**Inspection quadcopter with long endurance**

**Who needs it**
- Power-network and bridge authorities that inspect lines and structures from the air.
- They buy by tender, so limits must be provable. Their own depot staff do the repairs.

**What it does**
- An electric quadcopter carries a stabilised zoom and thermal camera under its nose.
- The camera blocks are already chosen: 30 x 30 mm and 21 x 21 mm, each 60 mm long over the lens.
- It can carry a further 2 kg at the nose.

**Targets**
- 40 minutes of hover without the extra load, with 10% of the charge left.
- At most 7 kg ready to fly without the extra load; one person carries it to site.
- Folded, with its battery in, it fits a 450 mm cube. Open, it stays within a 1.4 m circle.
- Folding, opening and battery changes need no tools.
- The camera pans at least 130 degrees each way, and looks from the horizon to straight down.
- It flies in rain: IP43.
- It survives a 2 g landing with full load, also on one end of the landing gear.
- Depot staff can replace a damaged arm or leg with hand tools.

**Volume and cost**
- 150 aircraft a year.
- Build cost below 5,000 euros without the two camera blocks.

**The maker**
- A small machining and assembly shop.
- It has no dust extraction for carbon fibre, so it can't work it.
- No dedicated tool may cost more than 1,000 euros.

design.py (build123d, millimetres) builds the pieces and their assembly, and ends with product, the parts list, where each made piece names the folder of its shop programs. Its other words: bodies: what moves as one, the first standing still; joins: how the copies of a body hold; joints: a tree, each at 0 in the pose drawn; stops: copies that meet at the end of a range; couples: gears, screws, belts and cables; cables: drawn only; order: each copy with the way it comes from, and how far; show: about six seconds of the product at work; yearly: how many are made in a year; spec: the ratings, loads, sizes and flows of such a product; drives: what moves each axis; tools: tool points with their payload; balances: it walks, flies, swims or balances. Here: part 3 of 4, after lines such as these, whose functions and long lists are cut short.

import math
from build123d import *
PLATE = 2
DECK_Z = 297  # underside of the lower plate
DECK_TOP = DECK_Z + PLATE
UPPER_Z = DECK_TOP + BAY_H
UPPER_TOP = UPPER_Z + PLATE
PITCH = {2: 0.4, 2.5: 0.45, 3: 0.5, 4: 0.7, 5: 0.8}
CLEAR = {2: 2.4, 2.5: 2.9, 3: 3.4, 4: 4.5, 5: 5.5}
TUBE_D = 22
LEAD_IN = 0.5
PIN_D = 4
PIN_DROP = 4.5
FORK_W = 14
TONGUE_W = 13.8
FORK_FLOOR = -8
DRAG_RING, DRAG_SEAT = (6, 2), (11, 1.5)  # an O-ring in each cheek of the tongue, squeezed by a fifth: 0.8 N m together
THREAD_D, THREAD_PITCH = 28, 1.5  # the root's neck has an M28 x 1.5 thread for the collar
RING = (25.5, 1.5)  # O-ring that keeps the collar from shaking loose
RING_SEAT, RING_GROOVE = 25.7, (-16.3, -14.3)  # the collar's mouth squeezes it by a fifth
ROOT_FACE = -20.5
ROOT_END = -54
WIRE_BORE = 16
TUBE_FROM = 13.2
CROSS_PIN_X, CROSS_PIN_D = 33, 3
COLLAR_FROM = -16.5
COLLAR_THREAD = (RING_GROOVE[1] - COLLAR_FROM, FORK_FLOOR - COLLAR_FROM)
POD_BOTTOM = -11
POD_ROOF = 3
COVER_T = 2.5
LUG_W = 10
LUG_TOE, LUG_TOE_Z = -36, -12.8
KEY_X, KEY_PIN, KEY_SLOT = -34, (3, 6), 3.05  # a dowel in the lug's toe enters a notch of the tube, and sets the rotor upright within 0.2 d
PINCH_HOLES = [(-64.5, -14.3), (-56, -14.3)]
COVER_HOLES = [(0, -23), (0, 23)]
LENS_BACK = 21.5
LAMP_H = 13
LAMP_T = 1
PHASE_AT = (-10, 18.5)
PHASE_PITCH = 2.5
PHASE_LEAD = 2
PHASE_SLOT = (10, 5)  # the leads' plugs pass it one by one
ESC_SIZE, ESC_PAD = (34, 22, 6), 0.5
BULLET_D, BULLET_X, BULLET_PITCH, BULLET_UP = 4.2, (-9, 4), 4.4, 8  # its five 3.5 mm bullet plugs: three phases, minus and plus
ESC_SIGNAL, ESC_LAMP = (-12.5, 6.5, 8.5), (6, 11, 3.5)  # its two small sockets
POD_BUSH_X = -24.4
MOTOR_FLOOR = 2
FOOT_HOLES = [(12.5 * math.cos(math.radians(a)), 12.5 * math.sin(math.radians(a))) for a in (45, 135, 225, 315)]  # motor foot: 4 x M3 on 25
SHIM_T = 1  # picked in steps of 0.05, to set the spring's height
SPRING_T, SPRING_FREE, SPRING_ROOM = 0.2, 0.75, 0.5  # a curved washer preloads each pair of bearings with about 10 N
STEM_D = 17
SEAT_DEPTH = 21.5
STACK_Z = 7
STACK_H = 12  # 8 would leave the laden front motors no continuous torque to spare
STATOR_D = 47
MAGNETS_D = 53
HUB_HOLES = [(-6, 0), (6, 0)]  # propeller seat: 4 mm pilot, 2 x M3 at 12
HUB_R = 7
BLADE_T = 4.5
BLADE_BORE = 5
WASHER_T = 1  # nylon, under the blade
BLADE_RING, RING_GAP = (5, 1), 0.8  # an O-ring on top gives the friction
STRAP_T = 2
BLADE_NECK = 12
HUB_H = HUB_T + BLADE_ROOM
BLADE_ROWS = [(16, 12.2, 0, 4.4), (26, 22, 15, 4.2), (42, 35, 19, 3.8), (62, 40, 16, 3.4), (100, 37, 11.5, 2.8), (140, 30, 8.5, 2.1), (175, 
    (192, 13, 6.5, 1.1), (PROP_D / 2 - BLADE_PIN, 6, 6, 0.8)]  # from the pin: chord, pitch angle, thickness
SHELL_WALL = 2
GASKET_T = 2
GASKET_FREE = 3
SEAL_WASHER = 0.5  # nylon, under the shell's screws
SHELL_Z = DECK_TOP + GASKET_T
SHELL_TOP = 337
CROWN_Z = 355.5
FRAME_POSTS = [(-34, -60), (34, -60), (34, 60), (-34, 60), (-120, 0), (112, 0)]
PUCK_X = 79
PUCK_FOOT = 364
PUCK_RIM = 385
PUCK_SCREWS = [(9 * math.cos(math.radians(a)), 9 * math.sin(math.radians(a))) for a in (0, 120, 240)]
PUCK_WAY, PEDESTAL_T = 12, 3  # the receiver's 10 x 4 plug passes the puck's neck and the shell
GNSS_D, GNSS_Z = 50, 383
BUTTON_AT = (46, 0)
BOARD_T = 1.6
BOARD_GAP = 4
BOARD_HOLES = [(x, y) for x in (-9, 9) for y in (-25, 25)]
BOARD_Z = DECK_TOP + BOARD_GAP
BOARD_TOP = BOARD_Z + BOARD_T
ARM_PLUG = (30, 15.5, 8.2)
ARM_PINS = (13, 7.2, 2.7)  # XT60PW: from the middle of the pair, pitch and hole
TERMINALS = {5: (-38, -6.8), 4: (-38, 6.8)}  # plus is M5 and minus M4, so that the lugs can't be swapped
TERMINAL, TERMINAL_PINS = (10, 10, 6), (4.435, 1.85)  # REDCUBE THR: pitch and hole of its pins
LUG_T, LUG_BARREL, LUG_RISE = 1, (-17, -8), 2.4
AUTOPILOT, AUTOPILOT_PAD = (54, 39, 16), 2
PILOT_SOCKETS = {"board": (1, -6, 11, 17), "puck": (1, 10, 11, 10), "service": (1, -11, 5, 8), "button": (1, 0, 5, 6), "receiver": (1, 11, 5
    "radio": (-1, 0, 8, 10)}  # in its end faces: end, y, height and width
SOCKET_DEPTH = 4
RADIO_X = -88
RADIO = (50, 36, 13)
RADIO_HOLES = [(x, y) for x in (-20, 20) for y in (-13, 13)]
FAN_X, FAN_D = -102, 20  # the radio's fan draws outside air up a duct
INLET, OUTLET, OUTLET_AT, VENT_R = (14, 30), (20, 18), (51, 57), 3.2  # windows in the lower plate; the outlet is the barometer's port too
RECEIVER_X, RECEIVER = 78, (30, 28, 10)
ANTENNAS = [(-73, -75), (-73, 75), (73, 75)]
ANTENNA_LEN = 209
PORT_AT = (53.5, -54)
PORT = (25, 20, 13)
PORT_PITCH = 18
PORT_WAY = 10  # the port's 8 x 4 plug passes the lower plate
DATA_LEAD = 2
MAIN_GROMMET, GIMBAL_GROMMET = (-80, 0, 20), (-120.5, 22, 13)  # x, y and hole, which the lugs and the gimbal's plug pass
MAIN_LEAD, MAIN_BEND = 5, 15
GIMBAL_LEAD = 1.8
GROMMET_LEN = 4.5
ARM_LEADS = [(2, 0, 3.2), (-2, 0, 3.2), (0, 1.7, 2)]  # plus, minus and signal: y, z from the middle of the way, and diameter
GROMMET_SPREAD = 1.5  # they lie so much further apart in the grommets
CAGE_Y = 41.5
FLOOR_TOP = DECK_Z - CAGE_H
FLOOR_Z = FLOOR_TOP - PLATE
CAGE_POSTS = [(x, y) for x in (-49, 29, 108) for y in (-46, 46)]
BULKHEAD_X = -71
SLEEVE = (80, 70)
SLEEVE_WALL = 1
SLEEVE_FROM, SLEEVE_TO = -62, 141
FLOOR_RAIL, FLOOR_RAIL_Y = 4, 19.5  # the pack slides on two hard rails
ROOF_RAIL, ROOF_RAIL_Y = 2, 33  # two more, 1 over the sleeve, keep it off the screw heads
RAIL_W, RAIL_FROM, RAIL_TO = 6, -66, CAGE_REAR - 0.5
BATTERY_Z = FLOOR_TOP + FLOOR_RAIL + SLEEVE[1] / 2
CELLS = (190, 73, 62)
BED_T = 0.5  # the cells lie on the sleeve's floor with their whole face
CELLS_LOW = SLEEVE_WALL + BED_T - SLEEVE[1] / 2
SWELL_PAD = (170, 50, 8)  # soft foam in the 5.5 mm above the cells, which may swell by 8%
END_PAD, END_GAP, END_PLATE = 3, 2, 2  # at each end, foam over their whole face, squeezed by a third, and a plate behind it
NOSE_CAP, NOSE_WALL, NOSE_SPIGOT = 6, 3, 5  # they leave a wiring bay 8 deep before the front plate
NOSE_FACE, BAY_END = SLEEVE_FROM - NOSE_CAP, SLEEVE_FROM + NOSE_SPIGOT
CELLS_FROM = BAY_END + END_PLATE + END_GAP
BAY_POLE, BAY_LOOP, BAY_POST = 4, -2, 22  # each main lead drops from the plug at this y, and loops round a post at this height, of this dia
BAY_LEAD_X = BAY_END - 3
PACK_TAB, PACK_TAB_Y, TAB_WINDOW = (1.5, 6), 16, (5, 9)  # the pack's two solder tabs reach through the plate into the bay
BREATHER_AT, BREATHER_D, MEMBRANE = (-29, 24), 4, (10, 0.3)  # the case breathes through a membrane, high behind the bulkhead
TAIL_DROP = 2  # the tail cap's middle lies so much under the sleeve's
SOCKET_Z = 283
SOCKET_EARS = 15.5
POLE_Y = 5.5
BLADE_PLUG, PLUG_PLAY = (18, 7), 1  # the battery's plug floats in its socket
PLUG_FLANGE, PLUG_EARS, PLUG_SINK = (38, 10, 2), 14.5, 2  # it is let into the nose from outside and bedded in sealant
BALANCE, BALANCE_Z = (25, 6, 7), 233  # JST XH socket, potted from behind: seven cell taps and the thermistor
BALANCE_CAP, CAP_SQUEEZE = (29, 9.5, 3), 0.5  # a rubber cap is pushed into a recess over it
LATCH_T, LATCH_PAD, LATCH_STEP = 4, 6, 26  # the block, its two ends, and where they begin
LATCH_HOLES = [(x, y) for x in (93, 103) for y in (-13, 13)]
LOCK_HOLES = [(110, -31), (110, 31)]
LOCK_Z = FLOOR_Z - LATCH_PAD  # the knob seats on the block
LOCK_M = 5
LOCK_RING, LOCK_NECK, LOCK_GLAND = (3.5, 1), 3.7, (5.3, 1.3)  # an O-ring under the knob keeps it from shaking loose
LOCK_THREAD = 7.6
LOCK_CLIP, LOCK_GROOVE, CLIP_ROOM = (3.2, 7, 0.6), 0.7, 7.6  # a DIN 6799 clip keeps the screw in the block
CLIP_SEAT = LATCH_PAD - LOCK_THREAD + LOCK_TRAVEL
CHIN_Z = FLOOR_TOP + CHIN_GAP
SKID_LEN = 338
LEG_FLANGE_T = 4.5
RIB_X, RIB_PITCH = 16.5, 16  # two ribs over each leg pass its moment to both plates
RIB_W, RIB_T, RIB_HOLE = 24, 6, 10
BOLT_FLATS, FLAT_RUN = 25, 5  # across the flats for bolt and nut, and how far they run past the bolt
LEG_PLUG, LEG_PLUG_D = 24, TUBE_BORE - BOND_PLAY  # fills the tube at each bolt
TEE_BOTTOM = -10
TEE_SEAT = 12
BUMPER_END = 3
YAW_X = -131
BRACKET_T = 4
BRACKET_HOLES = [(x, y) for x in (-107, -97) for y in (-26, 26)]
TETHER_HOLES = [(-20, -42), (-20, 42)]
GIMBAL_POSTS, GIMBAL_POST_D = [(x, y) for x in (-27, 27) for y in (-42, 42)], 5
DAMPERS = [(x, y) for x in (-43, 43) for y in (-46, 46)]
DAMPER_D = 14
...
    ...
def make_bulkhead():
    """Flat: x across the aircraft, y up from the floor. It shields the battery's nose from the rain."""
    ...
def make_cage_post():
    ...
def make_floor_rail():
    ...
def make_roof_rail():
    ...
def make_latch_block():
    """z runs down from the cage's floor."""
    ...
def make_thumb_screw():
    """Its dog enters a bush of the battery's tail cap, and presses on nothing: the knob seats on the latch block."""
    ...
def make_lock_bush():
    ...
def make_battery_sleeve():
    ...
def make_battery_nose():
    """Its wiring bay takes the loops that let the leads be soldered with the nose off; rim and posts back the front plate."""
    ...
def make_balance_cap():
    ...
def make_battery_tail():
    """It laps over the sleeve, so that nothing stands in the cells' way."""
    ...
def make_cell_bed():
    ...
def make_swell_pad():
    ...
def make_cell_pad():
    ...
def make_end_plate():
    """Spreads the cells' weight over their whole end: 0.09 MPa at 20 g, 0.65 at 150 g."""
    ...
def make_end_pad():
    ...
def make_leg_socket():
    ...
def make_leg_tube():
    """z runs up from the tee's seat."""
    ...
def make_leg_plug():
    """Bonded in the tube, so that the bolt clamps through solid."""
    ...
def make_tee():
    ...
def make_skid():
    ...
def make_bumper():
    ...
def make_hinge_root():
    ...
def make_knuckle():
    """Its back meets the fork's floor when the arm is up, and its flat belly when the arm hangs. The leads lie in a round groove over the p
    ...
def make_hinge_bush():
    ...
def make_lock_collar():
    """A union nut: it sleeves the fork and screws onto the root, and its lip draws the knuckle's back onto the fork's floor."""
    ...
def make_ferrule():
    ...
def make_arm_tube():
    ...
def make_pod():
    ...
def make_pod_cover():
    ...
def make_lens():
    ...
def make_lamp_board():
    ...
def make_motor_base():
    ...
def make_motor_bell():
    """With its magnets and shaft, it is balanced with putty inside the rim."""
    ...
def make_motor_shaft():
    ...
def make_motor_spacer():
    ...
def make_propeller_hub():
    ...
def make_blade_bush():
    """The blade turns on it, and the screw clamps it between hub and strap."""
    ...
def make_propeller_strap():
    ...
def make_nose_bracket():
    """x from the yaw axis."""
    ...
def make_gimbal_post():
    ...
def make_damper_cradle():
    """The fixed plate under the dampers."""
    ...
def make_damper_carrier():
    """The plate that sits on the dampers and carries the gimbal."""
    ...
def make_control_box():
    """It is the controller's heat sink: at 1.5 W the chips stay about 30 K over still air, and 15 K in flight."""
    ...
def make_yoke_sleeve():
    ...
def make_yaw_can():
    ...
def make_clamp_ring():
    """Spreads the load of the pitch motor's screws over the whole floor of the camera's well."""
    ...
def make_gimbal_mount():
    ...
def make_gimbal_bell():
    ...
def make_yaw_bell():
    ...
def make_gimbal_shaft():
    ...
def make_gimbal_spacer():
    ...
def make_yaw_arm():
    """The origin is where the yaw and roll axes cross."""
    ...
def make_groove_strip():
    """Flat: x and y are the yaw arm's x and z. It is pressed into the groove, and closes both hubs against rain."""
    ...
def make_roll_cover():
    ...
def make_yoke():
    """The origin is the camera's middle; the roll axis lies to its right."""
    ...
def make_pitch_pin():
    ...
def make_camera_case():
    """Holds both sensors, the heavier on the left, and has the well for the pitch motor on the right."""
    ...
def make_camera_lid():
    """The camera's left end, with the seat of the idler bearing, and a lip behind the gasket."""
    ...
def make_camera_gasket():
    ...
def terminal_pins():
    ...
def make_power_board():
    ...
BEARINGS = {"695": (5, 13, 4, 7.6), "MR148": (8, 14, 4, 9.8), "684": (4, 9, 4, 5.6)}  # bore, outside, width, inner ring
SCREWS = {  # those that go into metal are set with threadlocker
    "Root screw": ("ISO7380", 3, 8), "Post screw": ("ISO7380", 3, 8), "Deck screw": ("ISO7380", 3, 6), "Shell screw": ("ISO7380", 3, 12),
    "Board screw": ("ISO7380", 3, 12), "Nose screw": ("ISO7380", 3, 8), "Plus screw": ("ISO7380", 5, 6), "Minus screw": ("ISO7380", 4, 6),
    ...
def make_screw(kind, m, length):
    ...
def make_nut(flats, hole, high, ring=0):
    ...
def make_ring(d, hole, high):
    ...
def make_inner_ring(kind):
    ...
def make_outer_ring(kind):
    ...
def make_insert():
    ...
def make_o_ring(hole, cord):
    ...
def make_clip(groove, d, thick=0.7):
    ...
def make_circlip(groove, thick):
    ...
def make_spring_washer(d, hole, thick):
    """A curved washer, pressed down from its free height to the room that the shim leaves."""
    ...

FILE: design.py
def make_stator(hole, d, high, teeth, overhang):
    """The laminated stack from z = 0, with a coil on each tooth and the ring that joins their ends."""
    coil_from, coil_to = max(hole / 2 + 1.4, d * 0.35), d / 2 - 1.3
    width = 2 * math.pi * coil_from / teeth - 0.7
    with BuildPart() as part:
        boss(2 * coil_from - 0.6, (0, 0, 0), Z, high)
        with PolarLocations((coil_from + d / 2) / 2 - 0.5, teeth):
            Box(d / 2 - coil_from + 0.6, width * 0.7, high, align=UP)
        with Locations((0, 0, -overhang)), PolarLocations((coil_from + coil_to) / 2, teeth):
            Box(coil_to - coil_from, width, high + 2 * overhang, align=UP)
        with Locations((0, 0, -overhang - 0.2)):
            add(make_ring(2 * coil_to - 0.6, 2 * coil_from + 0.8, 0.6))
        bore(hole + 0.05, (0, 0, 0), Z, high)
    return part.part


def make_magnets(d, stator, high, poles):
    """The steel ring with its magnets."""
    inner, back = stator / 2 + 0.4, d / 2 - 1
    with BuildPart() as part:
        add(make_ring(d, 2 * back, high))
        with PolarLocations((inner + back) / 2 + 0.05, poles):
            Box(back - inner + 0.1, 1.6 * math.pi * inner / poles, high, align=UP)
    return part.part


def make_blade(hand):
    """Along x from its pin; hand 1 turns anticlockwise seen from above."""
    sections = []
    for r, chord, angle, thick in BLADE_ROWS:
        with BuildSketch(Plane((r, 0, BLADE_T / 2), Y, X)) as section:
            Ellipse(chord / 2, thick / 2, rotation=angle)
        sections.append(section.sketch)
    with BuildPart() as part:
        loft(sections)
        boss(2 * HUB_R, (0, 0, 0), Z, BLADE_T)
        block((0, BLADE_ROWS[0][0] + 1), (-BLADE_NECK / 2, BLADE_NECK / 2), (0, BLADE_T))
        bore(BLADE_BORE, (0, 0, 0), Z, BLADE_T)
        if hand < 0:
            mirror(about=Plane.XZ, mode=Mode.REPLACE)
    return part.part


def make_slab(size, r=1):
    with BuildPart() as part:
        extrude(rounded(size[0], size[1], r, Plane.XY), size[2])
    return part.part


def make_plug(size, pins):
    """A mated pair: the half on the board has the pins, the other the leads."""
    x, pitch, hole = pins
    with BuildPart() as part:
        add(make_slab(size, 1.5))
        block((-0.3, 0.3), (-size[1], size[1]), (size[2] - 0.5, size[2]), Mode.SUBTRACT)
        for s in (-1, 1):
            boss(hole - 0.2, (x, s * pitch / 2, 0), -Z, BOARD_T + 1)
    return part.part


def make_terminal(m):
    with BuildPart() as part:
        add(make_slab(TERMINAL, 0.3))
        with Locations(*terminal_pins()):
            Box(1, 1, BOARD_T + 1, align=(Align.CENTER, Align.CENTER, Align.MAX))
        bore(m, (0, 0, TERMINAL[2]), -Z, TERMINAL[2] - 0.3)
    return part.part


def make_lug(m):
    """A crimped ring lug, its barrel toward -x."""
    start, end = LUG_BARREL
    with BuildPart() as part:
        boss(2 * m, (0, 0, 0), Z, LUG_T)
        block((end - 1, 0), (-3, 3), (0, LUG_T))
        boss(MAIN_LEAD + 1.5, (start, 0, LUG_RISE), X, end - start)
        bore(m + 0.3, (0, 0, 0), Z, LUG_T)
    return part.part


def make_speed_controller():
    """With the mated plugs of its supply and its phases on top."""
    (x, y, z), (start, end) = ESC_SIGNAL, BULLET_X
    with BuildPart() as part:
        add(make_slab(ESC_SIZE))
        for k in range(5):
            boss(BULLET_D, (start, (k - 2) * BULLET_PITCH, BULLET_UP), X, end - start)
        block((x - 2, x + 2), (y - 4, y + 4), (ESC_SIZE[2], z))
        x, y, z = ESC_LAMP
        block((x - 2.5, x + 2.5), (y - 1, y), (z - 1.5, z + 1.5), Mode.SUBTRACT)
    return part.part


def make_autopilot():
    with BuildPart() as part:
        add(make_slab(AUTOPILOT, 4))
        chamfer(part.edges().group_by(Axis.Z)[-1], 1.5)
        for end, y, z, width in PILOT_SOCKETS.values():
            block((end * (AUTOPILOT[0] / 2 - SOCKET_DEPTH), end * AUTOPILOT[0] / 2), (y - width / 2, y + width / 2), (z - 2, z + 2), Mode.SUBTRACT)
    return part.part


def make_radio():
    """Its fan blows aft through the fins."""
    fan = FAN_X - RADIO_X
    with BuildPart() as part:
        add(make_slab(RADIO, 3))
        for y in (-7.5, -2.5, 2.5, 7.5):
            block((fan, RADIO[0] / 2), (y - 1.8, y + 1.8), (0, 6), Mode.SUBTRACT)
        bore(FAN_D, (fan, 0, 0), Z, 6)
        for x, y in RADIO_HOLES:
            bore(2.5, (x, y, RADIO[2]), -Z, 6)
    return part.part


def make_gnss():
    with BuildPart() as part:
        boss(GNSS_D, (0, 0, 0), Z, 1.6)
        block((-12.5, 12.5), (-12.5, 12.5), (1.6, 5.6))
        block((-8, 8), (-6, 6), (-2.4, 0))
    return part.part


def make_antenna():
    with BuildPart() as part:
        turned([(0, 7), (6.35, 7), (6.35, 0), (13, 0), (13, -8), (11, -9), (11, -11), (14, -12), (14, -25), (12.6, -25.5), (13.4, -26.5), (13, -118), (6.6, -162),
            (5.6, 2 - ANTENNA_LEN), (3, -ANTENNA_LEN), (0, -ANTENNA_LEN)])
    return part.part


def make_service_port():
    with BuildPart() as part:
        add(make_slab(PORT, 2))
        with BuildSketch(Plane((0, -PORT[1] / 2, 4), X, Y)):
            SlotOverall(8.4, 2.6)  # USB-C receptacle
        extrude(amount=6.5, mode=Mode.SUBTRACT)
        for s in (-1, 1):
            bore(3, (s * PORT_PITCH / 2, 0, PORT[2]), -Z, 6)
    return part.part


def make_button():
    with BuildPart() as part:
        turned([(0, -14), (9.5, -14), (9.5, -4), (10, -4), (10, -SHELL_WALL), (7, -SHELL_WALL), (7, 3), (4, 3), (4, 8), (0, 8)])
        block((-3, 3), (-0.3, 0.3), (-19, -14))
    return part.part


def make_grommet(hole, d, leads):
    with BuildPart() as part:
        turned([(0, -1.2), (hole + 2.4, -1.2), (hole + 2.4, 0), (hole, 0), (hole, PLATE), (hole + 2.4, PLATE), (hole + 2.4, PLATE + 1.2), (0, PLATE + 1.2)])
        with Locations(*[(0, y) for y in leads]):
            Hole(d / 2)
    return part.part


def make_lead_grommet(hole, length):
    """Split; it is laid round the lead when the plug has passed the hole, and pushed in."""
    with BuildPart() as part:
        turned([(DATA_LEAD, -1.2), (hole + 1.5, -1.2), (hole + 1.5, 0), (hole + 0.3, 0), (hole + 0.3, length), (DATA_LEAD, length)])
    return part.part


def make_arm_grommet():
    """Grips the arm's three leads, in the hinge root and in the pod."""
    with BuildPart() as part:
        turned([(0, -1), (WIRE_BORE + 2, -1), (WIRE_BORE + 2, 0), (WIRE_BORE + 0.3, 0), (WIRE_BORE + 0.3, GROMMET_LEN), (0, GROMMET_LEN)], Axis.X)
        for y, z, d in ARM_LEADS:
            bore(d, (-1, y * GROMMET_SPREAD, z * GROMMET_SPREAD), X, GROMMET_LEN + 1)
    return part.part


def make_phase_sleeve():
    """Closes the slot in the pod's roof round the three phase leads."""
    with BuildPart() as part:
        with BuildSketch(), Locations(PHASE_AT):
            SlotOverall(*[v + 0.2 for v in PHASE_SLOT])
            with GridLocations(PHASE_PITCH, 1, 3, 1):
                Circle(PHASE_LEAD / 2, mode=Mode.SUBTRACT)
        extrude(amount=POD_ROOF + MOTOR_FLOOR)
    return part.part


def make_shaft_seal():
    """Split; it closes a hollow shaft round the harness against rain, and holds the run in the yoke's groove at its length. z runs out to the shaft's mouth."""
    d, length = SHAFT_SEAL
    with BuildPart() as part:
        turned([(0, -length), (d - 2 * LEAD_IN, -length), (d, LEAD_IN - length), (d, 0), (0, 0)])
        with Locations((0, -IN_SHAFT), (0, IN_SHAFT)):
            Hole(HARNESS / 2)
    return part.part


def make_cells():
    """Six pouch cells, one on the other, with the two tabs for the main leads."""
    length, w, h = CELLS
    middle, tab = CELLS_LOW + h / 2, BAY_LOOP + MAIN_BEND
    with BuildPart() as part:
        extrude(rounded(w, h, 3, Plane((CELLS_FROM, 0, middle), Y, X)), length)
        with Locations((CELLS_FROM + length / 2, 0, middle)), Locations(*[(0, s * w / 2, (k - 2) * h / 6) for s in (-1, 1) for k in range(5)]):
            Box(length, 3, 0.8, mode=Mode.SUBTRACT)
        for s in (-1, 1):
            block((BAY_LEAD_X - MAIN_LEAD / 2, CELLS_FROM), (s * (PACK_TAB_Y - PACK_TAB[0]), s * PACK_TAB_Y), (tab - PACK_TAB[1] / 2, tab + PACK_TAB[1] / 2))
    return part.part


def make_battery_plug():
    """x from the nose's face; its flange bears on the nose when it is pushed home."""
    (y, z), (width, high, thick) = (v / 2 for v in BLADE_PLUG), PLUG_FLANGE
    with BuildPart() as part:
        block((-11, NOSE_CAP - 1), (-y, y), (-z, z))
        chamfer(part.edges().group_by(Axis.X)[0], 1)
        block((PLUG_SINK, PLUG_SINK + thick), (-width / 2, width / 2), (-high / 2, high / 2))
        for s in (-1, 1):
            bore(CLEAR[2], (PLUG_SINK, s * PLUG_EARS, 0), X, thick)
            with Locations((NOSE_CAP - 1, s * BAY_POLE, 0)):  # its solder cups take the leads from below
                Box(BAY_LEAD_X + MAIN_LEAD / 2 - SLEEVE_FROM + 1, MAIN_LEAD, MAIN_LEAD, align=(Align.MIN, Align.CENTER, Align.CENTER))
    return part.part


def make_balance_socket():
    y, z, deep = BALANCE[0] / 2, BALANCE[1] / 2, BALANCE[2]
    with BuildPart() as part:
        block((0, deep), (-y, y), (-z, z))
        block((0, deep - 1.5), (0.8 - y, y - 0.8), (0.8 - z, z - 0.8), Mode.SUBTRACT)
        with Locations(Plane.YZ.offset(1)), GridLocations(2.5, 1, 9, 1):
            Box(0.64, 0.64, deep - 2, align=UP)
    return part.part


def make_gimbal_plug():
    """A mated pair; z runs out from the box's wall."""
    neck, body, inside, outside = GIMBAL_PLUG
    with BuildPart() as part:
        turned([(0, -inside), (neck, -inside), (neck, 0), (body, 0), (body, 2), (neck, 2), (neck, 4), (body, 4), (body, 13), (body - 1, 14),
            (body - 4, outside), (0, outside)])
    return part.part


def make_battery_socket():
    y, z = (v / 2 + PLUG_PLAY for v in BLADE_PLUG)
    with BuildPart() as part:
        block((-12, 0), (-11.5, 11.5), (-6, 6))
        block((-5, 0), (-SOCKET_EARS - 3.5, SOCKET_EARS + 3.5), (-4, 4))
        block((-7.5, 0), (-y, y), (-z, z), Mode.SUBTRACT)
        for s in (-1, 1):
            bore(2.5, (0, s * SOCKET_EARS, 0), -X, 5)
    return part.part


def make_damper():
    neck, rim = DAMPER_NECK / 2, DAMPER_NECK / 2 + 1.6
    with BuildPart() as part:
        with BuildSketch(Plane.XZ):
            with BuildLine():
                Polyline((rim, 0), (neck, 0), (neck, -PLATE), (rim, -PLATE), (rim, -PLATE - 1.5), (2.5, -PLATE - 1.5), (2.5, DAMPER_H + PLATE + 1.5),
                    (rim, DAMPER_H + PLATE + 1.5), (rim, DAMPER_H + PLATE), (neck, DAMPER_H + PLATE), (neck, DAMPER_H), (rim, DAMPER_H))
                ThreePointArc((rim, DAMPER_H), (DAMPER_D / 2 + 0.3, DAMPER_H / 2), (rim, 0))
            make_face()
        revolve(axis=Axis.Z)
    return part.part


def flat_sockets(sockets):
    (depth, width, high), (deep, wide, tall) = FLAT_SOCKET, FLAT_PLUG
    for x, y, z, up, out in sockets.values():
        middle = z + up * high / 2
        block((x - width / 2, x + width / 2), (y, y - out * depth), (z, z + up * high))
        block((x - wide / 2, x + wide / 2), (y, y - out * deep), (middle - tall / 2, middle + tall / 2), Mode.SUBTRACT)


def make_axis_board():
    """Encoder and driver of one gimbal axis, on its two spacers; z as for the motor. Supply and bus run through from one socket to the other."""
    back = -GM_BOARD_GAP - GM_BOARD_T
    with BuildPart() as part:
        boss(GM_BOARD_D, (0, 0, back), Z, GM_BOARD_T)
        for x, y in GM_BOARD_HOLES:
            boss(4, (x, y, -GM_BOARD_GAP), Z, GM_BOARD_GAP)
            bore(2.2, (x, y, back), Z, -back)
        flat_sockets(BOARD_SOCKETS)
        block((4.5, 9), (3.5, 8), (back - 1, back))
        block((-1.5, 1.5), (6.5, 9.5), (-GM_BOARD_GAP, 1 - GM_BOARD_GAP))
        bore(GM_BOARD_BORE, (0, 0, back), Z, GM_BOARD_T)
    return part.part


def make_gimbal_controller():
    with BuildPart() as part:
        boss(GM_BOARD_D, (0, 0, 0), -Z, GM_BOARD_T)
        add(make_slab(CHIPS, 0.5))
        flat_sockets(CONTROLLER_SOCKETS)
        for x, y in CONTROLLER_HOLES:
            bore(CLEAR[2], (x, y, 0), -Z, GM_BOARD_T)
        for x, y in GM_HOLES:
            bore(BOX_BOSS + 2, (x, y, 0), -Z, GM_BOARD_T)
    return part.part


def make_sensor(side, window, body, sockets):
    """A camera block with its lens toward -x."""
    back, front = SENSOR_BACK, CAMERA_WALL + 0.5 - CAMERA[0] / 2
    with BuildPart() as part:
        block((back - body, back), (-side / 2, side / 2), (-side / 2, side / 2))
        chamfer(part.edges().filter_by(Axis.X), 1.5)
        boss(window - 1, (back - body, 0, 0), -X, back - body - front)
        bore(window - 5, (front, 0, 0), X, 1)
        flat_sockets(sockets)
        for z in (-7, 7):
            bore(2, (back, 0, z), -X, 5)
    return part.part


# ---------------------------------------------------------------- assembly

def at(where, way=Z):
    """A place whose z, and so a screw's head, points the given way."""
    return Plane(where, z_dir=way).location


def over(points, z, way=Z):
    return [at((x, y, z), way) for x, y in points]


PORT_Z, BOX_Z = DECK_Z - PORT[2], CARRIER_Z + PLATE
TRAY_TOP, CONTROLLER_TOP = UPPER_TOP + PLATE, BOX_Z + CONTROLLER_UP
ESC_Z = POD_BOTTOM + COVER_T + ESC_PAD
LAMP_Z = POD_BOTTOM + COVER_T + 0.3 + LAMP_H / 2
YAW_AXIS = Pos(YAW_X, 0, 0)
TERMINAL_TOP, CELLS_MIDDLE = BOARD_TOP + TERMINAL[2], CELLS_FROM + CELLS[0] / 2
CELL_PADS = [Plane((CELLS_MIDDLE + x, s * (SLEEVE[0] / 2 - SLEEVE_WALL), -TAIL_DROP), X, -s * Y).location  # each from its outer face
    for s in (-1, 1) for x in (-CELLS[0] / 4, CELLS[0] / 4)]
END_PLATES, END_PADS = (BAY_END, SLEEVE_TO - END_PLATE), (BAY_END + END_PLATE, SLEEVE_TO - END_PLATE - END_PAD)  # their front faces
HANDS = (-1, 1, -1, 1)  # diagonal rotors turn alike

if __name__ == "__main__":
    screw = {name: make_screw(*size) for name, size in SCREWS.items()}
    lock_nut, frame_post, cage_post, gimbal_post, cage_side = make_nut(5.5, 3, 2.4, 1.6), make_frame_post(), make_cage_post(), make_gimbal_post(), make_cage_side()
    antenna, antenna_nut, board_spacer, arm_plug = make_antenna(), make_nut(8, 6.35, 2), make_ring(6, 3.2, BOARD_GAP), make_plug(ARM_PLUG, ARM_PINS)
    thumb_screw, leg_socket, leg_tube, tee, skid, bumper = make_thumb_screw(), make_leg_socket(), make_leg_tube(), make_tee(), make_skid(), make_bumper()
    root, knuckle, bush, collar, ferrule, arm_tube = make_hinge_root(), make_knuckle(), make_hinge_bush(), make_lock_collar(), make_ferrule(), make_arm_tube()
    hinge_pin, cross_pin, key_pin = sleeve(PIN_D, 0, 20, 0.4), sleeve(CROSS_PIN_D, 0, TUBE_D, 0.3), sleeve(KEY_PIN[0], 0, KEY_PIN[1], 0.3)
    pod, pod_cover, lens, lamp, esc, esc_pad = make_pod(), make_pod_cover(), make_lens(), make_lamp_board(), make_speed_controller(), make_slab((*ESC_SIZE[:2], ESC_PAD))
    base, bell, shaft, spacer, shim, clip = make_motor_base(), make_motor_bell(), make_motor_shaft(), make_motor_spacer(), make_ring(7.5, 5.1, SHIM_T), make_clip(4, 9)
    spring, g_spring, drag_ring = make_spring_washer(7.5, 5.1, SPRING_T), make_spring_washer(10, 8.1, GM_SPRING_T), make_o_ring(*DRAG_RING)
    lock_bush, lock_ring, lock_clip, cell_pad = make_lock_bush(), make_o_ring(*LOCK_RING), make_clip(*LOCK_CLIP), make_cell_pad()
    floor_rail, roof_rail, end_plate, end_pad, yoke_sleeve = make_floor_rail(), make_roof_rail(), make_end_plate(), make_end_pad(), make_yoke_sleeve()
    stator, magnets = make_stator(STEM_D, STATOR_D, STACK_H, 24, 2.5), make_magnets(MAGNETS_D, STATOR_D, STACK_H, 28)
    inner, outer = ({kind: make(kind) for kind in BEARINGS} for make in (make_inner_ring, make_outer_ring))
    hub, strap, blade_bush, blade = make_propeller_hub(), make_propeller_strap(), make_blade_bush(), {hand: make_blade(hand) for hand in (-1, 1)}
    washer, friction_ring, seal_washer = make_ring(10, 5.3, WASHER_T), make_o_ring(*BLADE_RING), make_ring(7, 3.2, SEAL_WASHER)
    leg_rib, leg_plug, neck_seal, collar_ring = make_leg_rib(), make_leg_plug(), make_neck_seal(), make_o_ring(*RING)
    g_mount, g_bell, g_shaft, g_spacer = make_gimbal_mount(), make_gimbal_bell(), make_gimbal_shaft(), make_gimbal_spacer()
    g_shim, clip_shim, g_clip = make_ring(10, 8.1, SHIM_T), make_ring(10, 8.1, CLIP_SHIM), make_circlip(*GM_CLIP)
    g_stator, g_magnets = make_stator(GM_STEM, GM_STATOR, GM_STACK_H, 12, 1.5), make_magnets(GM_MAGNETS, GM_STATOR, GM_STACK_H, 14)
    encoder_ring, axis_board, damper, shaft_seal = make_ring(ENCODER_RING[0], GM_SHAFT + 0.05, ENCODER_RING[1]), make_axis_board(), make_damper(), make_shaft_seal()
    arm_grommet, phase_sleeve, lead_sleeve = make_arm_grommet(), make_phase_sleeve(), make_ring(GM_LEAD_HOLE - 0.05, 1.7, GM_DISC)
    rotor_seats, gimbal_seats = (0, SEAT_DEPTH - BEARINGS["695"][2]), (0, GM_SEAT - BEARINGS["MR148"][2])
    battery, camera_front = Pos(0, 0, BATTERY_Z), -CAMERA[0] / 2
    assembly = Compound(children=[
        Pos(0, 0, DECK_Z) * make_lower_plate(),  # Lower plate-1
        Pos(0, 0, UPPER_Z) * make_upper_plate(),  # Upper plate-1
        *[p * frame_post for p in over(FRAME_POSTS, DECK_TOP)],  # Frame post
        *[p * screw["Post screw"] for p in over(FRAME_POSTS, DECK_Z, -Z) + over(CAGE_POSTS, DECK_TOP) + over(CAGE_POSTS, FLOOR_Z, -Z)],  # Post screw
        *[p * screw["Root screw"] for p in over(ROOT_BOLTS, DECK_Z, -Z) + over(ROOT_BOLTS, UPPER_TOP)],  # Root screw
        *[p * screw["Deck screw"] for p in over(PORT_HOLES, DECK_TOP)],  # Deck screw
        *[p * screw["Nose screw"] for p in over(BRACKET_HOLES, DECK_TOP)],  # Nose screw
        Pos(FAN_X, 0, DECK_Z) * make_air_duct(),  # Air duct-1
        Pos(*OUTLET_AT, DECK_Z) * make_outlet_grille(),  # Outlet grille-1
        *[p * Plane((x - RIB_T / 2, 0, PLATE), Y, X).location * leg_rib for p in SOCKETS for x in (-RIB_X, RIB_X)],  # Leg rib
        *[p * screw["Leg screw"] for p in over(LEG_BOLTS, DECK_Z - LEG_FLANGE_T, -Z)],  # Leg screw
        *[p * screw["Rib screw"] for p in over(RIB_BOLTS, UPPER_TOP)],  # Rib screw
        Pos(0, 0, UPPER_TOP) * make_autopilot_tray(),  # Autopilot tray-1
        *[p * screw["Tray screw"] for p in over(TRAY_BOLTS, TRAY_TOP)],  # Tray screw
        Pos(0, 0, DECK_TOP - 0.3 * (GASKET_FREE - GASKET_T)) * make_shell_gasket(),  # Shell gasket-1
        Pos(0, 0, SHELL_Z) * make_shell(),  # Shell-1
        *[p * seal_washer for p in over(FRAME_POSTS, SHELL_TOP)],  # Shell washer
        *[p * screw["Shell screw"] for p in over(FRAME_POSTS, SHELL_TOP + SEAL_WASHER)],  # Shell screw
        Pos(*BUTTON_AT, CROWN_Z) * make_button(),  # Arming button-1
        Pos(*BUTTON_AT, CROWN_Z) * make_nut(10, 7, 1.8),  # Button nut-1
        Pos(PUCK_X, 0, PUCK_FOOT) * make_puck_base(),  # Puck base-1
        Pos(PUCK_X, 0, GNSS_Z + 0.8) * make_gnss(),  # Satellite receiver-1
        Pos(PUCK_X, 0, PUCK_RIM) * make_puck_cap(),  # Puck cap-1
        *[Pos(PUCK_X, 0, 0) * p * screw["Puck screw"] for p in over(PUCK_SCREWS, PUCK_FOOT - PEDESTAL_T, -Z)],  # Puck screw
        Pos(PUCK_X, 0, PUCK_FOOT - PEDESTAL_T) * make_lead_grommet(PUCK_WAY, PEDESTAL_T),  # Puck grommet-1
        Pos(0, 0, BOARD_Z) * make_power_board(),  # Power board-1
        *[p * board_spacer for p in over(BOARD_HOLES, DECK_TOP)],  # Board spacer
        *[p * screw["Board screw"] for p in over(BOARD_HOLES, DECK_Z, -Z)],  # Board screw
        *[p * lock_nut for p in over(BOARD_HOLES, BOARD_TOP)],  # Board nut
        *[p * Pos(0, 0, BOARD_TOP) * arm_plug for p in ARM_PLUGS],  # Arm plug
        Pos(*TERMINALS[5], BOARD_TOP) * make_terminal(5),  # Plus terminal-1
        Pos(*TERMINALS[4], BOARD_TOP) * make_terminal(4),  # Minus terminal-1
        Pos(*TERMINALS[5], TERMINAL_TOP) * make_lug(5),  # Plus lug-1
        Pos(*TERMINALS[4], TERMINAL_TOP) * make_lug(4),  # Minus lug-1
        Pos(*TERMINALS[5], TERMINAL_TOP + LUG_T) * screw["Plus screw"],  # Plus screw-1
        Pos(*TERMINALS[4], TERMINAL_TOP + LUG_T) * screw["Minus screw"],  # Minus screw-1
        Pos(0, 0, TRAY_TOP) * make_slab((44, 32, AUTOPILOT_PAD), 2),  # Autopilot pad-1
        Pos(0, 0, TRAY_TOP + AUTOPILOT_PAD) * make_autopilot(),  # Autopilot-1
        Pos(RADIO_X, 0, UPPER_Z - RADIO[2]) * make_radio(),  # Radio-1
        *[Pos(RADIO_X, 0, 0) * p * screw["Small screw"] for p in over(RADIO_HOLES, UPPER_TOP)],  # Radio screw
        Pos(RECEIVER_X, 0, UPPER_Z - RECEIVER[2]) * make_slab(RECEIVER, 2),  # Control receiver-1
        *[p * antenna for p in over(ANTENNAS, DECK_Z)],  # Antenna
        *[p * antenna_nut for p in over(ANTENNAS, DECK_TOP)],  # Antenna nut
        Pos(*PORT_AT, PORT_Z) * make_service_port(),  # Service port-1
        Pos(*PORT_AT, DECK_TOP) * FLIP * make_lead_grommet(PORT_WAY, PLATE),  # Port grommet-1
        Pos(*MAIN_GROMMET[:2], DECK_Z) * make_grommet(MAIN_GROMMET[2], MAIN_LEAD, (-POLE_Y, POLE_Y)),  # Main grommet-1
        Pos(*GIMBAL_GROMMET[:2], DECK_Z) * make_grommet(GIMBAL_GROMMET[2], GIMBAL_LEAD, (-1, 1)),  # Gimbal grommet-1

        *[Plane((0, s * CAGE_Y + PLATE / 2, FLOOR_TOP), X, -Y).location * cage_side for s in (-1, 1)],  # Cage side
        Plane((BULKHEAD_X - PLATE / 2, 0, FLOOR_TOP), Y, X).location * make_bulkhead(),  # Bulkhead-1
        Pos(0, 0, FLOOR_Z) * make_cage_floor(),  # Cage floor-1
        *[p * cage_post for p in over(CAGE_POSTS, FLOOR_TOP)],  # Cage post

        *[Plane((0, s * FLOOR_RAIL_Y + RAIL_W / 2, FLOOR_TOP), X, -Y).location * floor_rail for s in (-1, 1)],  # Floor rail
        *[Plane((0, s * ROOF_RAIL_Y - RAIL_W / 2, DECK_Z), X, Y).location * roof_rail for s in (-1, 1)],  # Roof rail
        Pos(BULKHEAD_X - PLATE / 2, 0, SOCKET_Z) * make_battery_socket(),  # Battery socket-1
        *[at((BULKHEAD_X + PLATE / 2, s * SOCKET_EARS, SOCKET_Z), X) * screw["Small screw"] for s in (-1, 1)],  # Socket screw
        Pos(LOCK_HOLES[0][0], 0, FLOOR_Z) * FLIP * make_latch_block(),  # Latch block-1
        *[p * screw["Small screw"] for p in over(LATCH_HOLES, FLOOR_TOP)],  # Latch screw
        *[p * thumb_screw for p in over(LOCK_HOLES, LOCK_Z)],  # Thumb screw
        *[p * lock_ring for p in over(LOCK_HOLES, LOCK_Z + LOCK_GLAND[1] / 2)],  # Lock ring
        *[p * lock_clip for p in over(LOCK_HOLES, LOCK_Z + LOCK_THREAD)],  # Lock clip
        *[p * lock_bush for p in over(LOCK_HOLES, CHIN_Z)],  # Lock bush
        battery * make_battery_sleeve(),  # Battery sleeve-1
        battery * make_battery_nose(),  # Battery nose-1
        battery * make_battery_tail(),  # Battery tail-1
        battery * make_cells(),  # Cell pack-1
        battery * Pos(CELLS_MIDDLE, 0, CELLS_LOW - BED_T) * make_cell_bed(),  # Cell bed-1
        battery * Pos(CELLS_MIDDLE, 0, SLEEVE[1] / 2 - SLEEVE_WALL - SWELL_PAD[2]) * make_swell_pad(),  # Swell pad-1
        *[battery * p * cell_pad for p in CELL_PADS],  # Cell pad
        *[battery * Plane.YZ.offset(x).location * end_pad for x in END_PADS],  # End pad
        *[battery * Plane.YZ.offset(x).location * end_plate for x in END_PLATES],  # End plate
        Pos(NOSE_FACE, 0, SOCKET_Z) * make_battery_plug(),  # Battery plug-1
        *[at((NOSE_FACE + PLUG_SINK, s * PLUG_EARS, SOCKET_Z), -X) * screw["Plug screw"] for s in (-1, 1)],  # Plug screw
        Pos(NOSE_FACE + BALANCE_CAP[2], 0, BALANCE_Z) * make_balance_socket(),  # Balance socket-1
        Plane((NOSE_FACE, 0, BALANCE_Z), Y, X).location * make_balance_cap(),  # Balance cap-1
        battery * at((NOSE_FACE + MEMBRANE[1], *BREATHER_AT), X) * make_ring(MEMBRANE[0], 0, MEMBRANE[1]),  # Vent membrane-1

        *[p * leg_socket for p in SOCKETS],  # Leg socket
        *[p * Pos(0, 0, TEE_SEAT) * leg_tube for p in TEES],  # Leg tube
        *[p * Pos(0, 0, -LEG_PLUG / 2) * leg_plug for p in CROSS_BOLTS],  # Leg plug
        *[p * tee for p in TEES],  # Tee
        *[p * skid for p in TEES],  # Skid
        *[p * at((s * (SKID_LEN / 2 + BUMPER_END), 0, 0), -s * X) * bumper for p in TEES for s in (-1, 1)],  # Bumper
        *[p * at((0, 0, TEE_BOTTOM), -Z) * screw["Skid screw"] for p in TEES],  # Skid screw
        *[p * at((0, BOLT_FLATS / 2, 0), Y) * screw["Leg bolt"] for p in CROSS_BOLTS],  # Leg bolt
        *[p * at((0, -BOLT_FLATS / 2, 0), -Y) * lock_nut for p in CROSS_BOLTS],  # Leg nut

        *[p * root for p in HINGES],  # Hinge root
        *[p * at((0, -10, -PIN_DROP), Y) * hinge_pin for p in HINGES],  # Hinge pin
        *[p * Pos(ROOT_END, 0, 0) * arm_grommet for p in HINGES],  # Root grommet
        *[p * Plane((ROOT_FACE, 0, 0), Y, X).location * neck_seal for p in HINGES],  # Neck seal
        *[p * at((sum(RING_GROOVE) / 2, 0, 0), X) * collar_ring for p in HINGES],  # Collar ring
        *[p * knuckle for p in HINGES],  # Knuckle
        *[p * at((0, -TONGUE_W / 2, -PIN_DROP), Y) * bush for p in HINGES],  # Hinge bush
        *[p * at((0, s * (FORK_W + TONGUE_W - 2 * DRAG_SEAT[1]) / 4, -PIN_DROP), Y) * drag_ring for p in HINGES for s in (-1, 1)],  # Hinge ring
        *[p * at((COLLAR_FROM, 0, 0), X) * collar for p in HINGES],  # Lock collar
        *[p * at((TUBE_FROM, 0, 0), X) * ferrule for p in HINGES],  # Ferrule
        *[p * Pos(TUBE_FROM, 0, 0) * arm_tube for p in HINGES],  # Arm tube
        *[p * at((CROSS_PIN_X, -TUBE_D / 2, 0), Y) * cross_pin for p in HINGES],  # Cross pin
        *[p * pod for p in ARMS],  # Pod
        *[p * Pos(KEY_X, 0, LUG_TOE_Z) * key_pin for p in ARMS],  # Key pin
        *[p * at((x, -LUG_W / 2, z), -Y) * screw["Pinch screw"] for p in ARMS for x, z in PINCH_HOLES],  # Pinch screw
        *[p * Pos(POD_BUSH_X, 0, 0) * Rot(0, 0, 180) * arm_grommet for p in ARMS],  # Pod bush
        *[p * Pos(0, 0, -POD_ROOF) * phase_sleeve for p in MOTORS],  # Phase sleeve
        *[p * Pos(0, 0, POD_BOTTOM) * pod_cover for p in ARMS],  # Pod cover
        *[p * q * screw["Cover screw"] for p in ARMS for q in over(COVER_HOLES, POD_BOTTOM, -Z)],  # Cover screw
        *[p * Pos(0, 0, ESC_Z - ESC_PAD) * esc_pad for p in ARMS],  # Thermal pad
        *[p * Pos(0, 0, ESC_Z) * esc for p in ARMS],  # Speed controller
        *[p * Pos(0, 0, POD_BOTTOM) * lens for p in (ARMS[0], ARMS[3])],  # Red lens
        *[p * Pos(0, 0, POD_BOTTOM) * lens for p in (ARMS[1], ARMS[2])],  # Green lens
        *[p * Plane((LENS_BACK - LAMP_T, 0, LAMP_Z), Y, X).location * lamp for p in ARMS],  # Lamp board

        *[p * base for p in MOTORS],  # Motor base
        *[p * q * screw["Motor screw"] for p in MOTORS for q in over(FOOT_HOLES, -POD_ROOF, -Z)],  # Motor screw
        *[p * Pos(0, 0, STACK_Z) * stator for p in MOTORS],  # Stator
        *[p * Pos(0, 0, z) * outer["695"] for p in MOTORS for z in rotor_seats],  # Rotor bearing outer
        *[p * Pos(0, 0, z) * inner["695"] for p in MOTORS for z in rotor_seats],  # Rotor bearing inner
        *[p * Pos(0, 0, BEARINGS["695"][2]) * spacer for p in MOTORS],  # Motor spacer
        *[p * bell for p in MOTORS],  # Motor bell
        *[p * Pos(0, 0, STACK_Z) * magnets for p in MOTORS],  # Magnet ring
        *[p * shaft for p in MOTORS],  # Motor shaft
        *[p * Pos(0, 0, SEAT_DEPTH) * shim for p in MOTORS],  # Motor shim
        *[p * Pos(0, 0, SEAT_DEPTH + SHIM_T) * spring for p in MOTORS],  # Motor spring
        *[p * Pos(0, 0, -0.75) * clip for p in MOTORS],  # Motor clip
        *[p * hub for p in PROPS],  # Propeller hub
        *[p * Pos(0, 0, HUB_H) * strap for p in PROPS],  # Propeller strap
        *[p * q * screw["Hub screw"] for p in PROPS for q in over(HUB_HOLES, HUB_H + STRAP_T)],  # Hub screw
        *[p * q * Pos(0, 0, BLADE_T + RING_GAP + STRAP_T) * screw["Blade screw"] for p in PROPS for q in BLADES],  # Blade screw
        *[p * q * Pos(0, 0, -WASHER_T) * blade_bush for p in PROPS for q in BLADES],  # Blade bush
        *[p * q * Pos(0, 0, -WASHER_T) * washer for p in PROPS for q in BLADES],  # Blade washer
        *[p * q * Pos(0, 0, BLADE_T + RING_GAP / 2) * friction_ring for p in PROPS for q in BLADES],  # Friction ring
        *[p * q * blade[-1] for p in PROPS[::2] for q in BLADES],  # Clockwise blade
        *[p * q * blade[1] for p in PROPS[1::2] for q in BLADES],  # Anticlockwise blade

        Pos(YAW_X, 0, DECK_Z - BRACKET_T) * make_nose_bracket(),  # Nose bracket-1
        *[YAW_AXIS * p * gimbal_post for p in over(GIMBAL_POSTS, CRADLE_Z + PLATE)],  # Gimbal post
        *[YAW_AXIS * p * screw["Bracket screw"] for p in over(GIMBAL_POSTS, DECK_Z)],  # Bracket screw
        *[YAW_AXIS * p * screw["Tether screw"] for p in over(TETHER_HOLES, DECK_Z - BRACKET_T, -Z)],  # Tether screw
        *[YAW_AXIS * p * screw["Small screw"] for p in over(GIMBAL_POSTS, CRADLE_Z, -Z)],  # Cradle screw
        Pos(YAW_X, 0, CRADLE_Z) * make_damper_cradle(),  # Damper cradle-1
        *[YAW_AXIS * p * damper for p in over(DAMPERS, CRADLE_Z + PLATE)],  # Damper
        Pos(YAW_X, 0, CARRIER_Z) * make_damper_carrier(),  # Damper carrier-1
        Pos(YAW_X, 0, BOX_Z) * make_control_box(),  # Control box-1
        Pos(YAW_X, 0, CONTROLLER_TOP) * make_gimbal_controller(),  # Gimbal controller-1
        Pos(YAW_X, 0, BOX_Z + HEAT_BOSS_Z - CHIP_PAD) * make_slab((*CHIPS[:2], CHIP_PAD)),  # Controller pad-1
        *[YAW_AXIS * p * screw["Controller screw"] for p in over(CONTROLLER_HOLES, CONTROLLER_TOP - GM_BOARD_T, -Z)],  # Controller screw
        Pos(YAW_X, 0, BOX_Z) * at(GIMBAL_PLUG_AT, Y) * make_gimbal_plug(),  # Gimbal plug-1
        Pos(YAW_X, 0, YAW_BACK) * make_yaw_can(),  # Yaw can-1
        *[YAW_AXIS * p * screw["Yaw screw"] for p in over(GM_HOLES, BOX_Z + BOX_H)],  # Yaw screw
        *[p * g_mount for p in GIMBAL_MOTORS],  # Gimbal mount
        *[p * Pos(0, 0, GM_STACK_Z) * g_stator for p in GIMBAL_MOTORS],  # Gimbal stator
        *[p * Pos(0, 0, z) * outer["MR148"] for p in GIMBAL_MOTORS for z in gimbal_seats],  # Gimbal bearing outer
        *[p * Pos(0, 0, z) * inner["MR148"] for p in GIMBAL_MOTORS for z in gimbal_seats],  # Gimbal bearing inner
        *[p * Pos(0, 0, BEARINGS["MR148"][2]) * g_spacer for p in GIMBAL_MOTORS],  # Gimbal spacer
        *[p * Pos(*GM_LEAD, 0) * lead_sleeve for p in GIMBAL_MOTORS],  # Lead sleeve
        *[p * axis_board for p in GIMBAL_MOTORS],  # Axis board
        *[p * q * screw["Encoder screw"] for p in GIMBAL_MOTORS for q in over(GM_BOARD_HOLES, -GM_BOARD_GAP - GM_BOARD_T, -Z)],  # Encoder screw
        GIMBAL_BELLS[0] * make_yaw_bell(),  # Yaw bell-1
        *[p * g_bell for p in GIMBAL_BELLS[1:]],  # Gimbal bell
        *[p * Pos(0, 0, GM_STACK_Z) * g_magnets for p in GIMBAL_BELLS],  # Gimbal magnet ring
        *[p * g_shaft for p in GIMBAL_BELLS],  # Gimbal shaft
        *[p * Pos(0, 0, GM_SEAT) * g_shim for p in GIMBAL_BELLS],  # Gimbal shim
        *[p * Pos(0, 0, GM_SEAT + SHIM_T) * g_spring for p in GIMBAL_BELLS],  # Gimbal spring
        *[p * Pos(0, 0, -CLIP_SHIM) * clip_shim for p in GIMBAL_BELLS],  # Clip shim
        *[p * Pos(0, 0, -CLIP_SHIM - (GM_CLIP_GROOVE + GM_CLIP[1]) / 2) * g_clip for p in GIMBAL_BELLS],  # Gimbal clip
        *[p * Pos(0, 0, -GM_TAIL) * encoder_ring for p in GIMBAL_BELLS],  # Encoder magnet
        *[p * Pos(0, 0, GM_LEN - SHAFT_SEAL_DEEP) * shaft_seal for p in GIMBAL_BELLS[1:]],  # Shaft seal
        YAW * make_yaw_arm(),  # Yaw arm-1
        YAW * Plane.XZ.offset(-STRIP_T / 2).location * make_groove_strip(),  # Groove strip-1
        *[GIMBAL_BELLS[0] * p * screw["Bell screw"] for p in over(GM_BELL_HOLES, GM_LEN + YAW_HUB)],  # Bell screw
        GIMBAL_MOTORS[1] * Pos(0, 0, -ROLL_HUB) * FLIP * make_roll_cover(),  # Roll cover-1
        *[GIMBAL_MOTORS[1] * p * screw["Roll screw"] for p in over(GM_HOLES, -ROLL_HUB - ROLL_COVER, -Z)],  # Roll screw
        PITCH_AT * make_yoke(),  # Yoke-1
        *[p * q * yoke_sleeve for p in GIMBAL_BELLS[1:] for q in over(GM_BELL_HOLES, GM_LEN)],  # Yoke sleeve
        *[p * q * screw["Yoke screw"] for p in GIMBAL_BELLS[1:] for q in over(GM_BELL_HOLES, GM_LEN + YOKE_GRIP)],  # Yoke screw
        PITCH_AT * at((0, -YOKE_Y - IDLER_T, 0), -Y) * make_insert(),  # Pin insert-1
        PITCH_AT * at((0, -YOKE_Y - IDLER_T, 0), Y) * make_pitch_pin(),  # Pitch pin-1
        PITCH_AT * at((0, -CAMERA[1] / 2, 0), Y) * outer["684"],  # Idler bearing outer-1
        PITCH_AT * at((0, -CAMERA[1] / 2, 0), Y) * inner["684"],  # Idler bearing inner-1
        PITCH_AT * make_camera_case(),  # Camera case-1
        PITCH_AT * make_camera_lid(),  # Camera lid-1
        PITCH_AT * Plane((0, CAMERA_SEAM, 0), X, Y).location * make_camera_gasket(),  # Camera gasket-1
        GIMBAL_MOTORS[2] * Pos(0, 0, -CAMERA_WALL - CLAMP_RING_T) * make_clamp_ring(),  # Clamp ring-1
        *[GIMBAL_MOTORS[2] * p * screw["Pitch screw"] for p in over(GM_HOLES, -CAMERA_WALL - CLAMP_RING_T, -Z)],  # Pitch screw
        *[PITCH_AT * at((x, CAMERA_SEAM + SEAM_SCREWS, s * CAMERA[2] / 2), s * Z) * screw["Camera screw"] for x, s in CAMERA_SCREWS],  # Camera screw
        PITCH_AT * Pos(0, ZOOM_Y, 0) * make_sensor(ZOOM_SIDE, ZOOM_WINDOW, 44, ZOOM_SOCKETS),  # Zoom camera-1
        PITCH_AT * Pos(0, THERMAL_Y, 0) * make_sensor(THERMAL_SIDE, THERMAL_WINDOW, 34, THERMAL_SOCKETS),  # Thermal camera-1
        *[PITCH_AT * at((-camera_front, y, z), X) * screw["Sensor screw"] for y in (ZOOM_Y, THERMAL_Y) for z in (-7, 7)],  # Sensor screw
        PITCH_AT * at((camera_front + 0.5, ZOOM_Y, 0), -X) * sleeve(ZOOM_WINDOW, 0, 2),  # Zoom window-1
        PITCH_AT * at((camera_front + 0.5, THERMAL_Y, 0), -X) * sleeve(THERMAL_WINDOW, 0, 2),  # Thermal window-1
    ])

# ---------------------------------------------------------------- product

CARBON = "phenolic laminate"
ALU, ALU_HARD, NYLON, PHENOLIC = "aluminium 6061-T6", "aluminium 7075-T6", "PA12", "phenolic laminate"
ANODISED, BLACK, GRAPHITE, OLIVE, BROWN = "#1b1b1d anodised aluminium", "#1b1b1d paint", "#232321 plastic", "#4a5026 paint", "#6b4a2b plastic"
FRAME, HERE, AFT, RIGHT = "frame", Location(), heading(YAW, 1, 0, 0), heading(YAW, 0, 1, 0)


def made(name, material, finish, **more):
    return {name: {"folder": name.lower().replace(" ", "_"), "material": material, "finish": finish, **more}}


def bought(name, what, finish, material, grams, **more):
    return {name: {"bought": what, "finish": finish, "material": material, "grams": grams, **more}}


def thread(male, d, start, end, pitch=None):
    return {"male": male, "d": d, "pitch": pitch or PITCH[d], "from": list(start), "to": list(end)}


def standard(name):
    kind, m, length = SCREWS[name]
    return {"bought": f"TAPPING {m}x{length}" if kind == "TAPPING" else f"{kind} M{m}x{length}"}


def nth(name, k=0, each=1):
    """The copies of a piece that belong to the k-th arm, leg or motor."""
    return [f"{name}-{k * each + i + 1}" for i in range(each)]


def one(name, k=0):
    return f"{name}-{k + 1}"


def put(copies, way=None, travel=40):
    step = {"put": [copies] if isinstance(copies, str) else copies}
    return step if way is None else {**step, "from": list(way), "travel": travel}


def group(name, *steps):
    return {"group": name, "steps": list(steps)}


def lead(d, finish, *stops):
    """A cable through (body, place, point, direction), the last two as seen from that place."""
    return {"d": d, "finish": finish, "through": [[body, list(point(place, *p)), list(heading(place, *way))] for body, place, p, way in stops]}


def bent(body, place, r, *corners):
    """The stops of a cable that runs straight from corner to corner, and takes each at the radius r."""
    points = [Vector(p) for p in corners]
    ways = [(b - a).normalized() for a, b in zip(points, points[1:])]
    stops = [(points[0], ways[0])]
    for corner, a, b in zip(points[1:], ways, ways[1:]):
        run = r * math.tan(math.radians(a.get_angle(b)) / 2)
        stops += [(corner - a * run, a), (corner + b * run, b)]
    stops.append((points[-1], ways[-1]))
    return [(body, place, p, way) for k, (p, way) in enumerate(stops) if not k or (p - stops[k - 1][0]).length > 0.05]


def plugged(socket, place, reach):
    """Two corners for a cable: a point so far before a flat socket's mouth, and the socket's floor."""
    x, y, z, up, out = socket
    return [point(place, x, y + out * run, z + up * FLAT_SOCKET[2] / 2) for run in (reach, -FLAT_PLUG[0])]


def fixed(*stops):
    return [(FRAME, HERE, p, way) for p, way in stops]


pieces = {
    **made("Lower plate", CARBON, GRAPHITE),
    **made("Upper plate", CARBON, GRAPHITE),
    **made("Autopilot tray", CARBON, GRAPHITE),
    **made("Frame post", ALU, ANODISED),
    **made("Leg rib", ALU, ANODISED),
    **made("Shell", NYLON, OLIVE),
    **made("Shell gasket", "foam", "black rubber"),
    **made("Neck seal", "foam", "black rubber"),
    **made("Air duct", NYLON, BLACK),
    **made("Outlet grille", NYLON, BLACK),
    **made("Puck base", NYLON, OLIVE),
    **made("Puck cap", NYLON, OLIVE),
    **made("Cage side", CARBON, GRAPHITE),
    **made("Cage floor", CARBON, GRAPHITE),
    **made("Bulkhead", CARBON, GRAPHITE),
    **made("Cage post", ALU, ANODISED),
    **made("Floor rail", PHENOLIC, GRAPHITE),
    **made("Roof rail", PHENOLIC, GRAPHITE),
    **made("Latch block", ALU, ANODISED, threads=[thread(False, LOCK_M, (0, y, CLIP_SEAT), (0, y, LATCH_PAD - LOCK_GLAND[1])) for _, y in LOCK_HOLES]),
    **made("Thumb screw", "stainless steel 303", "blackened steel", threads=[thread(True, LOCK_M, (0, 0, LOCK_GLAND[1]), (0, 0, LOCK_THREAD))]),
    **made("Lock bush", "stainless steel 303", "stainless steel"),
    **made("Cell bed", "foam", "grey rubber"),
    **made("Swell pad", "foam", "grey rubber"),
    **made("Cell pad", "foam", "grey rubber"),
    **made("End pad", "foam", "grey rubber"),
    **made("End plate", PHENOLIC, BROWN),
    **made("Balance cap", "rubber EPDM", "black rubber"),
    **made("Battery sleeve", "aluminium 6063-T6", "#5a5a50 anodised aluminium"),
    **made("Battery nose", NYLON, BLACK),
    **made("Battery tail", NYLON, BLACK),
    **made("Leg socket", ALU, ANODISED),
    **made("Leg tube", CARBON, GRAPHITE),
    **made("Leg plug", PHENOLIC, BROWN),
    **made("Tee", ALU, ANODISED),
    **made("Skid", CARBON, GRAPHITE),
    **made("Bumper", "rubber EPDM", "black rubber"),
    **made("Knuckle", ALU_HARD, ANODISED),
    **made("Lock collar", ALU, ANODISED, threads=[thread(False, THREAD_D, *[(0, 0, z) for z in COLLAR_THREAD], THREAD_PITCH)]),
    **made("Hinge root", ALU_HARD, ANODISED, threads=[thread(True, THREAD_D, (RING_GROOVE[1], 0, 0), (FORK_FLOOR, 0, 0), THREAD_PITCH)]),
    **made("Hinge bush", "phosphor bronze", "bronze"),
    **made("Ferrule", ALU, ANODISED),
    **made("Arm tube", CARBON, GRAPHITE),
    **made("Pod", ALU, ANODISED),
    **made("Pod cover", "aluminium 5052-H32", ANODISED),
    **made("Lamp board", "FR4", "white plastic"),
    "Red lens": {"folder": "lens", "material": "PC", "finish": "#ff2a1a plastic"},
    "Green lens": {"folder": "lens", "material": "PC", "finish": "#19e06a plastic"},
    **made("Motor base", ALU, ANODISED),
    **made("Motor bell", ALU_HARD, ANODISED),
    **made("Motor shaft", "stainless steel 420", "stainless steel"),
    **made("Motor spacer", ALU, "aluminium"),
    **made("Propeller hub", ALU_HARD, ANODISED),
    **made("Propeller strap", ALU_HARD, ANODISED),
    **made("Blade bush", "stainless steel 303", "stainless steel"),
    **made("Nose bracket", ALU, ANODISED),
    **made("Gimbal post", ALU, ANODISED),
    **made("Damper cradle", CARBON, GRAPHITE),
    **made("Damper carrier", CARBON, GRAPHITE),
    **made("Control box", ALU, ANODISED),
    **made("Yaw can", ALU, ANODISED),
    **made("Gimbal mount", ALU, ANODISED),
    **made("Gimbal bell", ALU_HARD, ANODISED),
    **made("Yaw bell", ALU_HARD, ANODISED),
    **made("Gimbal shaft", "stainless steel 303", "stainless steel"),
    **made("Gimbal spacer", ALU, "aluminium"),
    **made("Yaw arm", ALU, ANODISED),
    **made("Groove strip", "rubber EPDM", "black rubber"),
    **made("Roll cover", ALU, ANODISED),
    **made("Yoke", NYLON, BLACK),
    **made("Yoke sleeve", "stainless steel 303", "stainless steel"),
    **made("Pitch pin", ALU_HARD, ANODISED, threads=[thread(True, IDLER_M, (0, 0, IDLER_RELIEF), (0, 0, IDLER_T))]),
    **made("Clamp ring", ALU, ANODISED),
    **made("Camera gasket", "foam", "black rubber"),
    **made("Camera case", NYLON, BLACK),
    **made("Camera lid", NYLON, BLACK),
    **made("Power board", "FR4", "green plastic"),
    **{name: standard(name) for name in SCREWS if name != "Small screw"},
    **{f"{use} screw": standard("Small screw") for use in ("Radio", "Socket", "Latch", "Cradle")},
    "Board nut": {"bought": "ISO10511 M3"},
    "Leg nut": {"bought": "ISO10511 M3"},
    "Shell washer": {"bought": "NYLON M3"},
    "Blade washer": {"bought": "NYLON M5"},
    "Friction ring": {"bought": "ORING {}x{}".format(*BLADE_RING)},
    "Collar ring": {"bought": "ORING {}x{}".format(*RING)},
    "Hinge ring": {"bought": "ORING {}x{}".format(*DRAG_RING)},  # 90 Shore
    "Lock ring": {"bought": "ORING {}x{}".format(*LOCK_RING)},
    "Lock clip": {"bought": f"DIN6799 {LOCK_CLIP[0]}"},
    "Pin insert": {"bought": f"INSERT M{IDLER_M}x{IDLER_T}"},
    **bought("Hinge pin", "hardened dowel pin ISO 8734 4 m6 x 20", "stainless steel", "stainless steel 420", 1.9),
    "Cross pin": {"bought": "ISO2338 3x22"},
    "Motor clip": {"bought": "DIN6799 4"},
    "Key pin": {"bought": "ISO2338 {}x{}".format(*KEY_PIN)},
    **bought("Gimbal clip", "retaining ring DIN 471 8 x 0.8", "blackened steel", "spring steel", 0.16, flexible=True),
    **{f"{use} bearing {ring}": {"bought": f"BEARING {kind}"} for use, kind in (("Rotor", "695"), ("Idler", "684")) for ring in ("inner", "outer")},
    **bought("Gimbal bearing inner", "ball bearing MR148ZZ 8 x 14 x 4", "steel", "steel", 0.7),
    **bought("Gimbal bearing outer", "ball bearing MR148ZZ 8 x 14 x 4", "steel", "steel", 1.3),
    **bought("Stator", "frameless outrunner motor 4712, 24 slots 28 poles, 340 rpm/V, 25 V 32 A peak", "copper", "copper", 138),
    **bought("Magnet ring", "frameless outrunner motor 4712, 24 slots 28 poles, 340 rpm/V, 25 V 32 A peak", "steel", "steel", 48),
    **bought("Gimbal stator", "frameless gimbal motor 2907, 12 slots 14 poles, 12 V 0.9 A peak", "copper", "copper", 24),
    **bought("Gimbal magnet ring", "frameless gimbal motor 2907, 12 slots 14 poles, 12 V 0.9 A peak", "steel", "steel", 11),
    **bought("Motor shim", "shim ring 5 x 7.5 x 1", "steel", "stainless steel", 0.2),
    **bought("Gimbal shim", "shim ring 8 x 10 x 1", "steel", "stainless steel", 0.2),
    **bought("Clip shim", "shim ring 8 x 10 x 0.5", "steel", "stainless steel", 0.1),
    **bought("Motor spring", f"curved spring washer 5.1 x 7.5 x {SPRING_T}, free height {SPRING_FREE}", "steel", "spring steel", 0.04, flexible=True),
    **bought("Gimbal spring", f"curved spring washer 8.1 x 10 x {GM_SPRING_T}, free height {GM_SPRING_FREE}", "steel", "spring steel", 0.06, flexible=True),
    **bought("Encoder magnet", "ring magnet 12 x 8 x 1.5, magnetised across", "nickel", "steel", 0.7),
    **bought("Clockwise blade", "folding propeller blade 17 x 5.7 inch, clockwise", GRAPHITE, "PA6-GF30", 16),
    **bought("Anticlockwise blade", "folding propeller blade 17 x 5.7 inch, anticlockwise", GRAPHITE, "PA6-GF30", 16),
    **bought("Speed controller", "brushless speed controller 6S 40 A with lamp output and 3.5 mm bullet plugs", "#1d3f8a plastic", "FR4", 21),
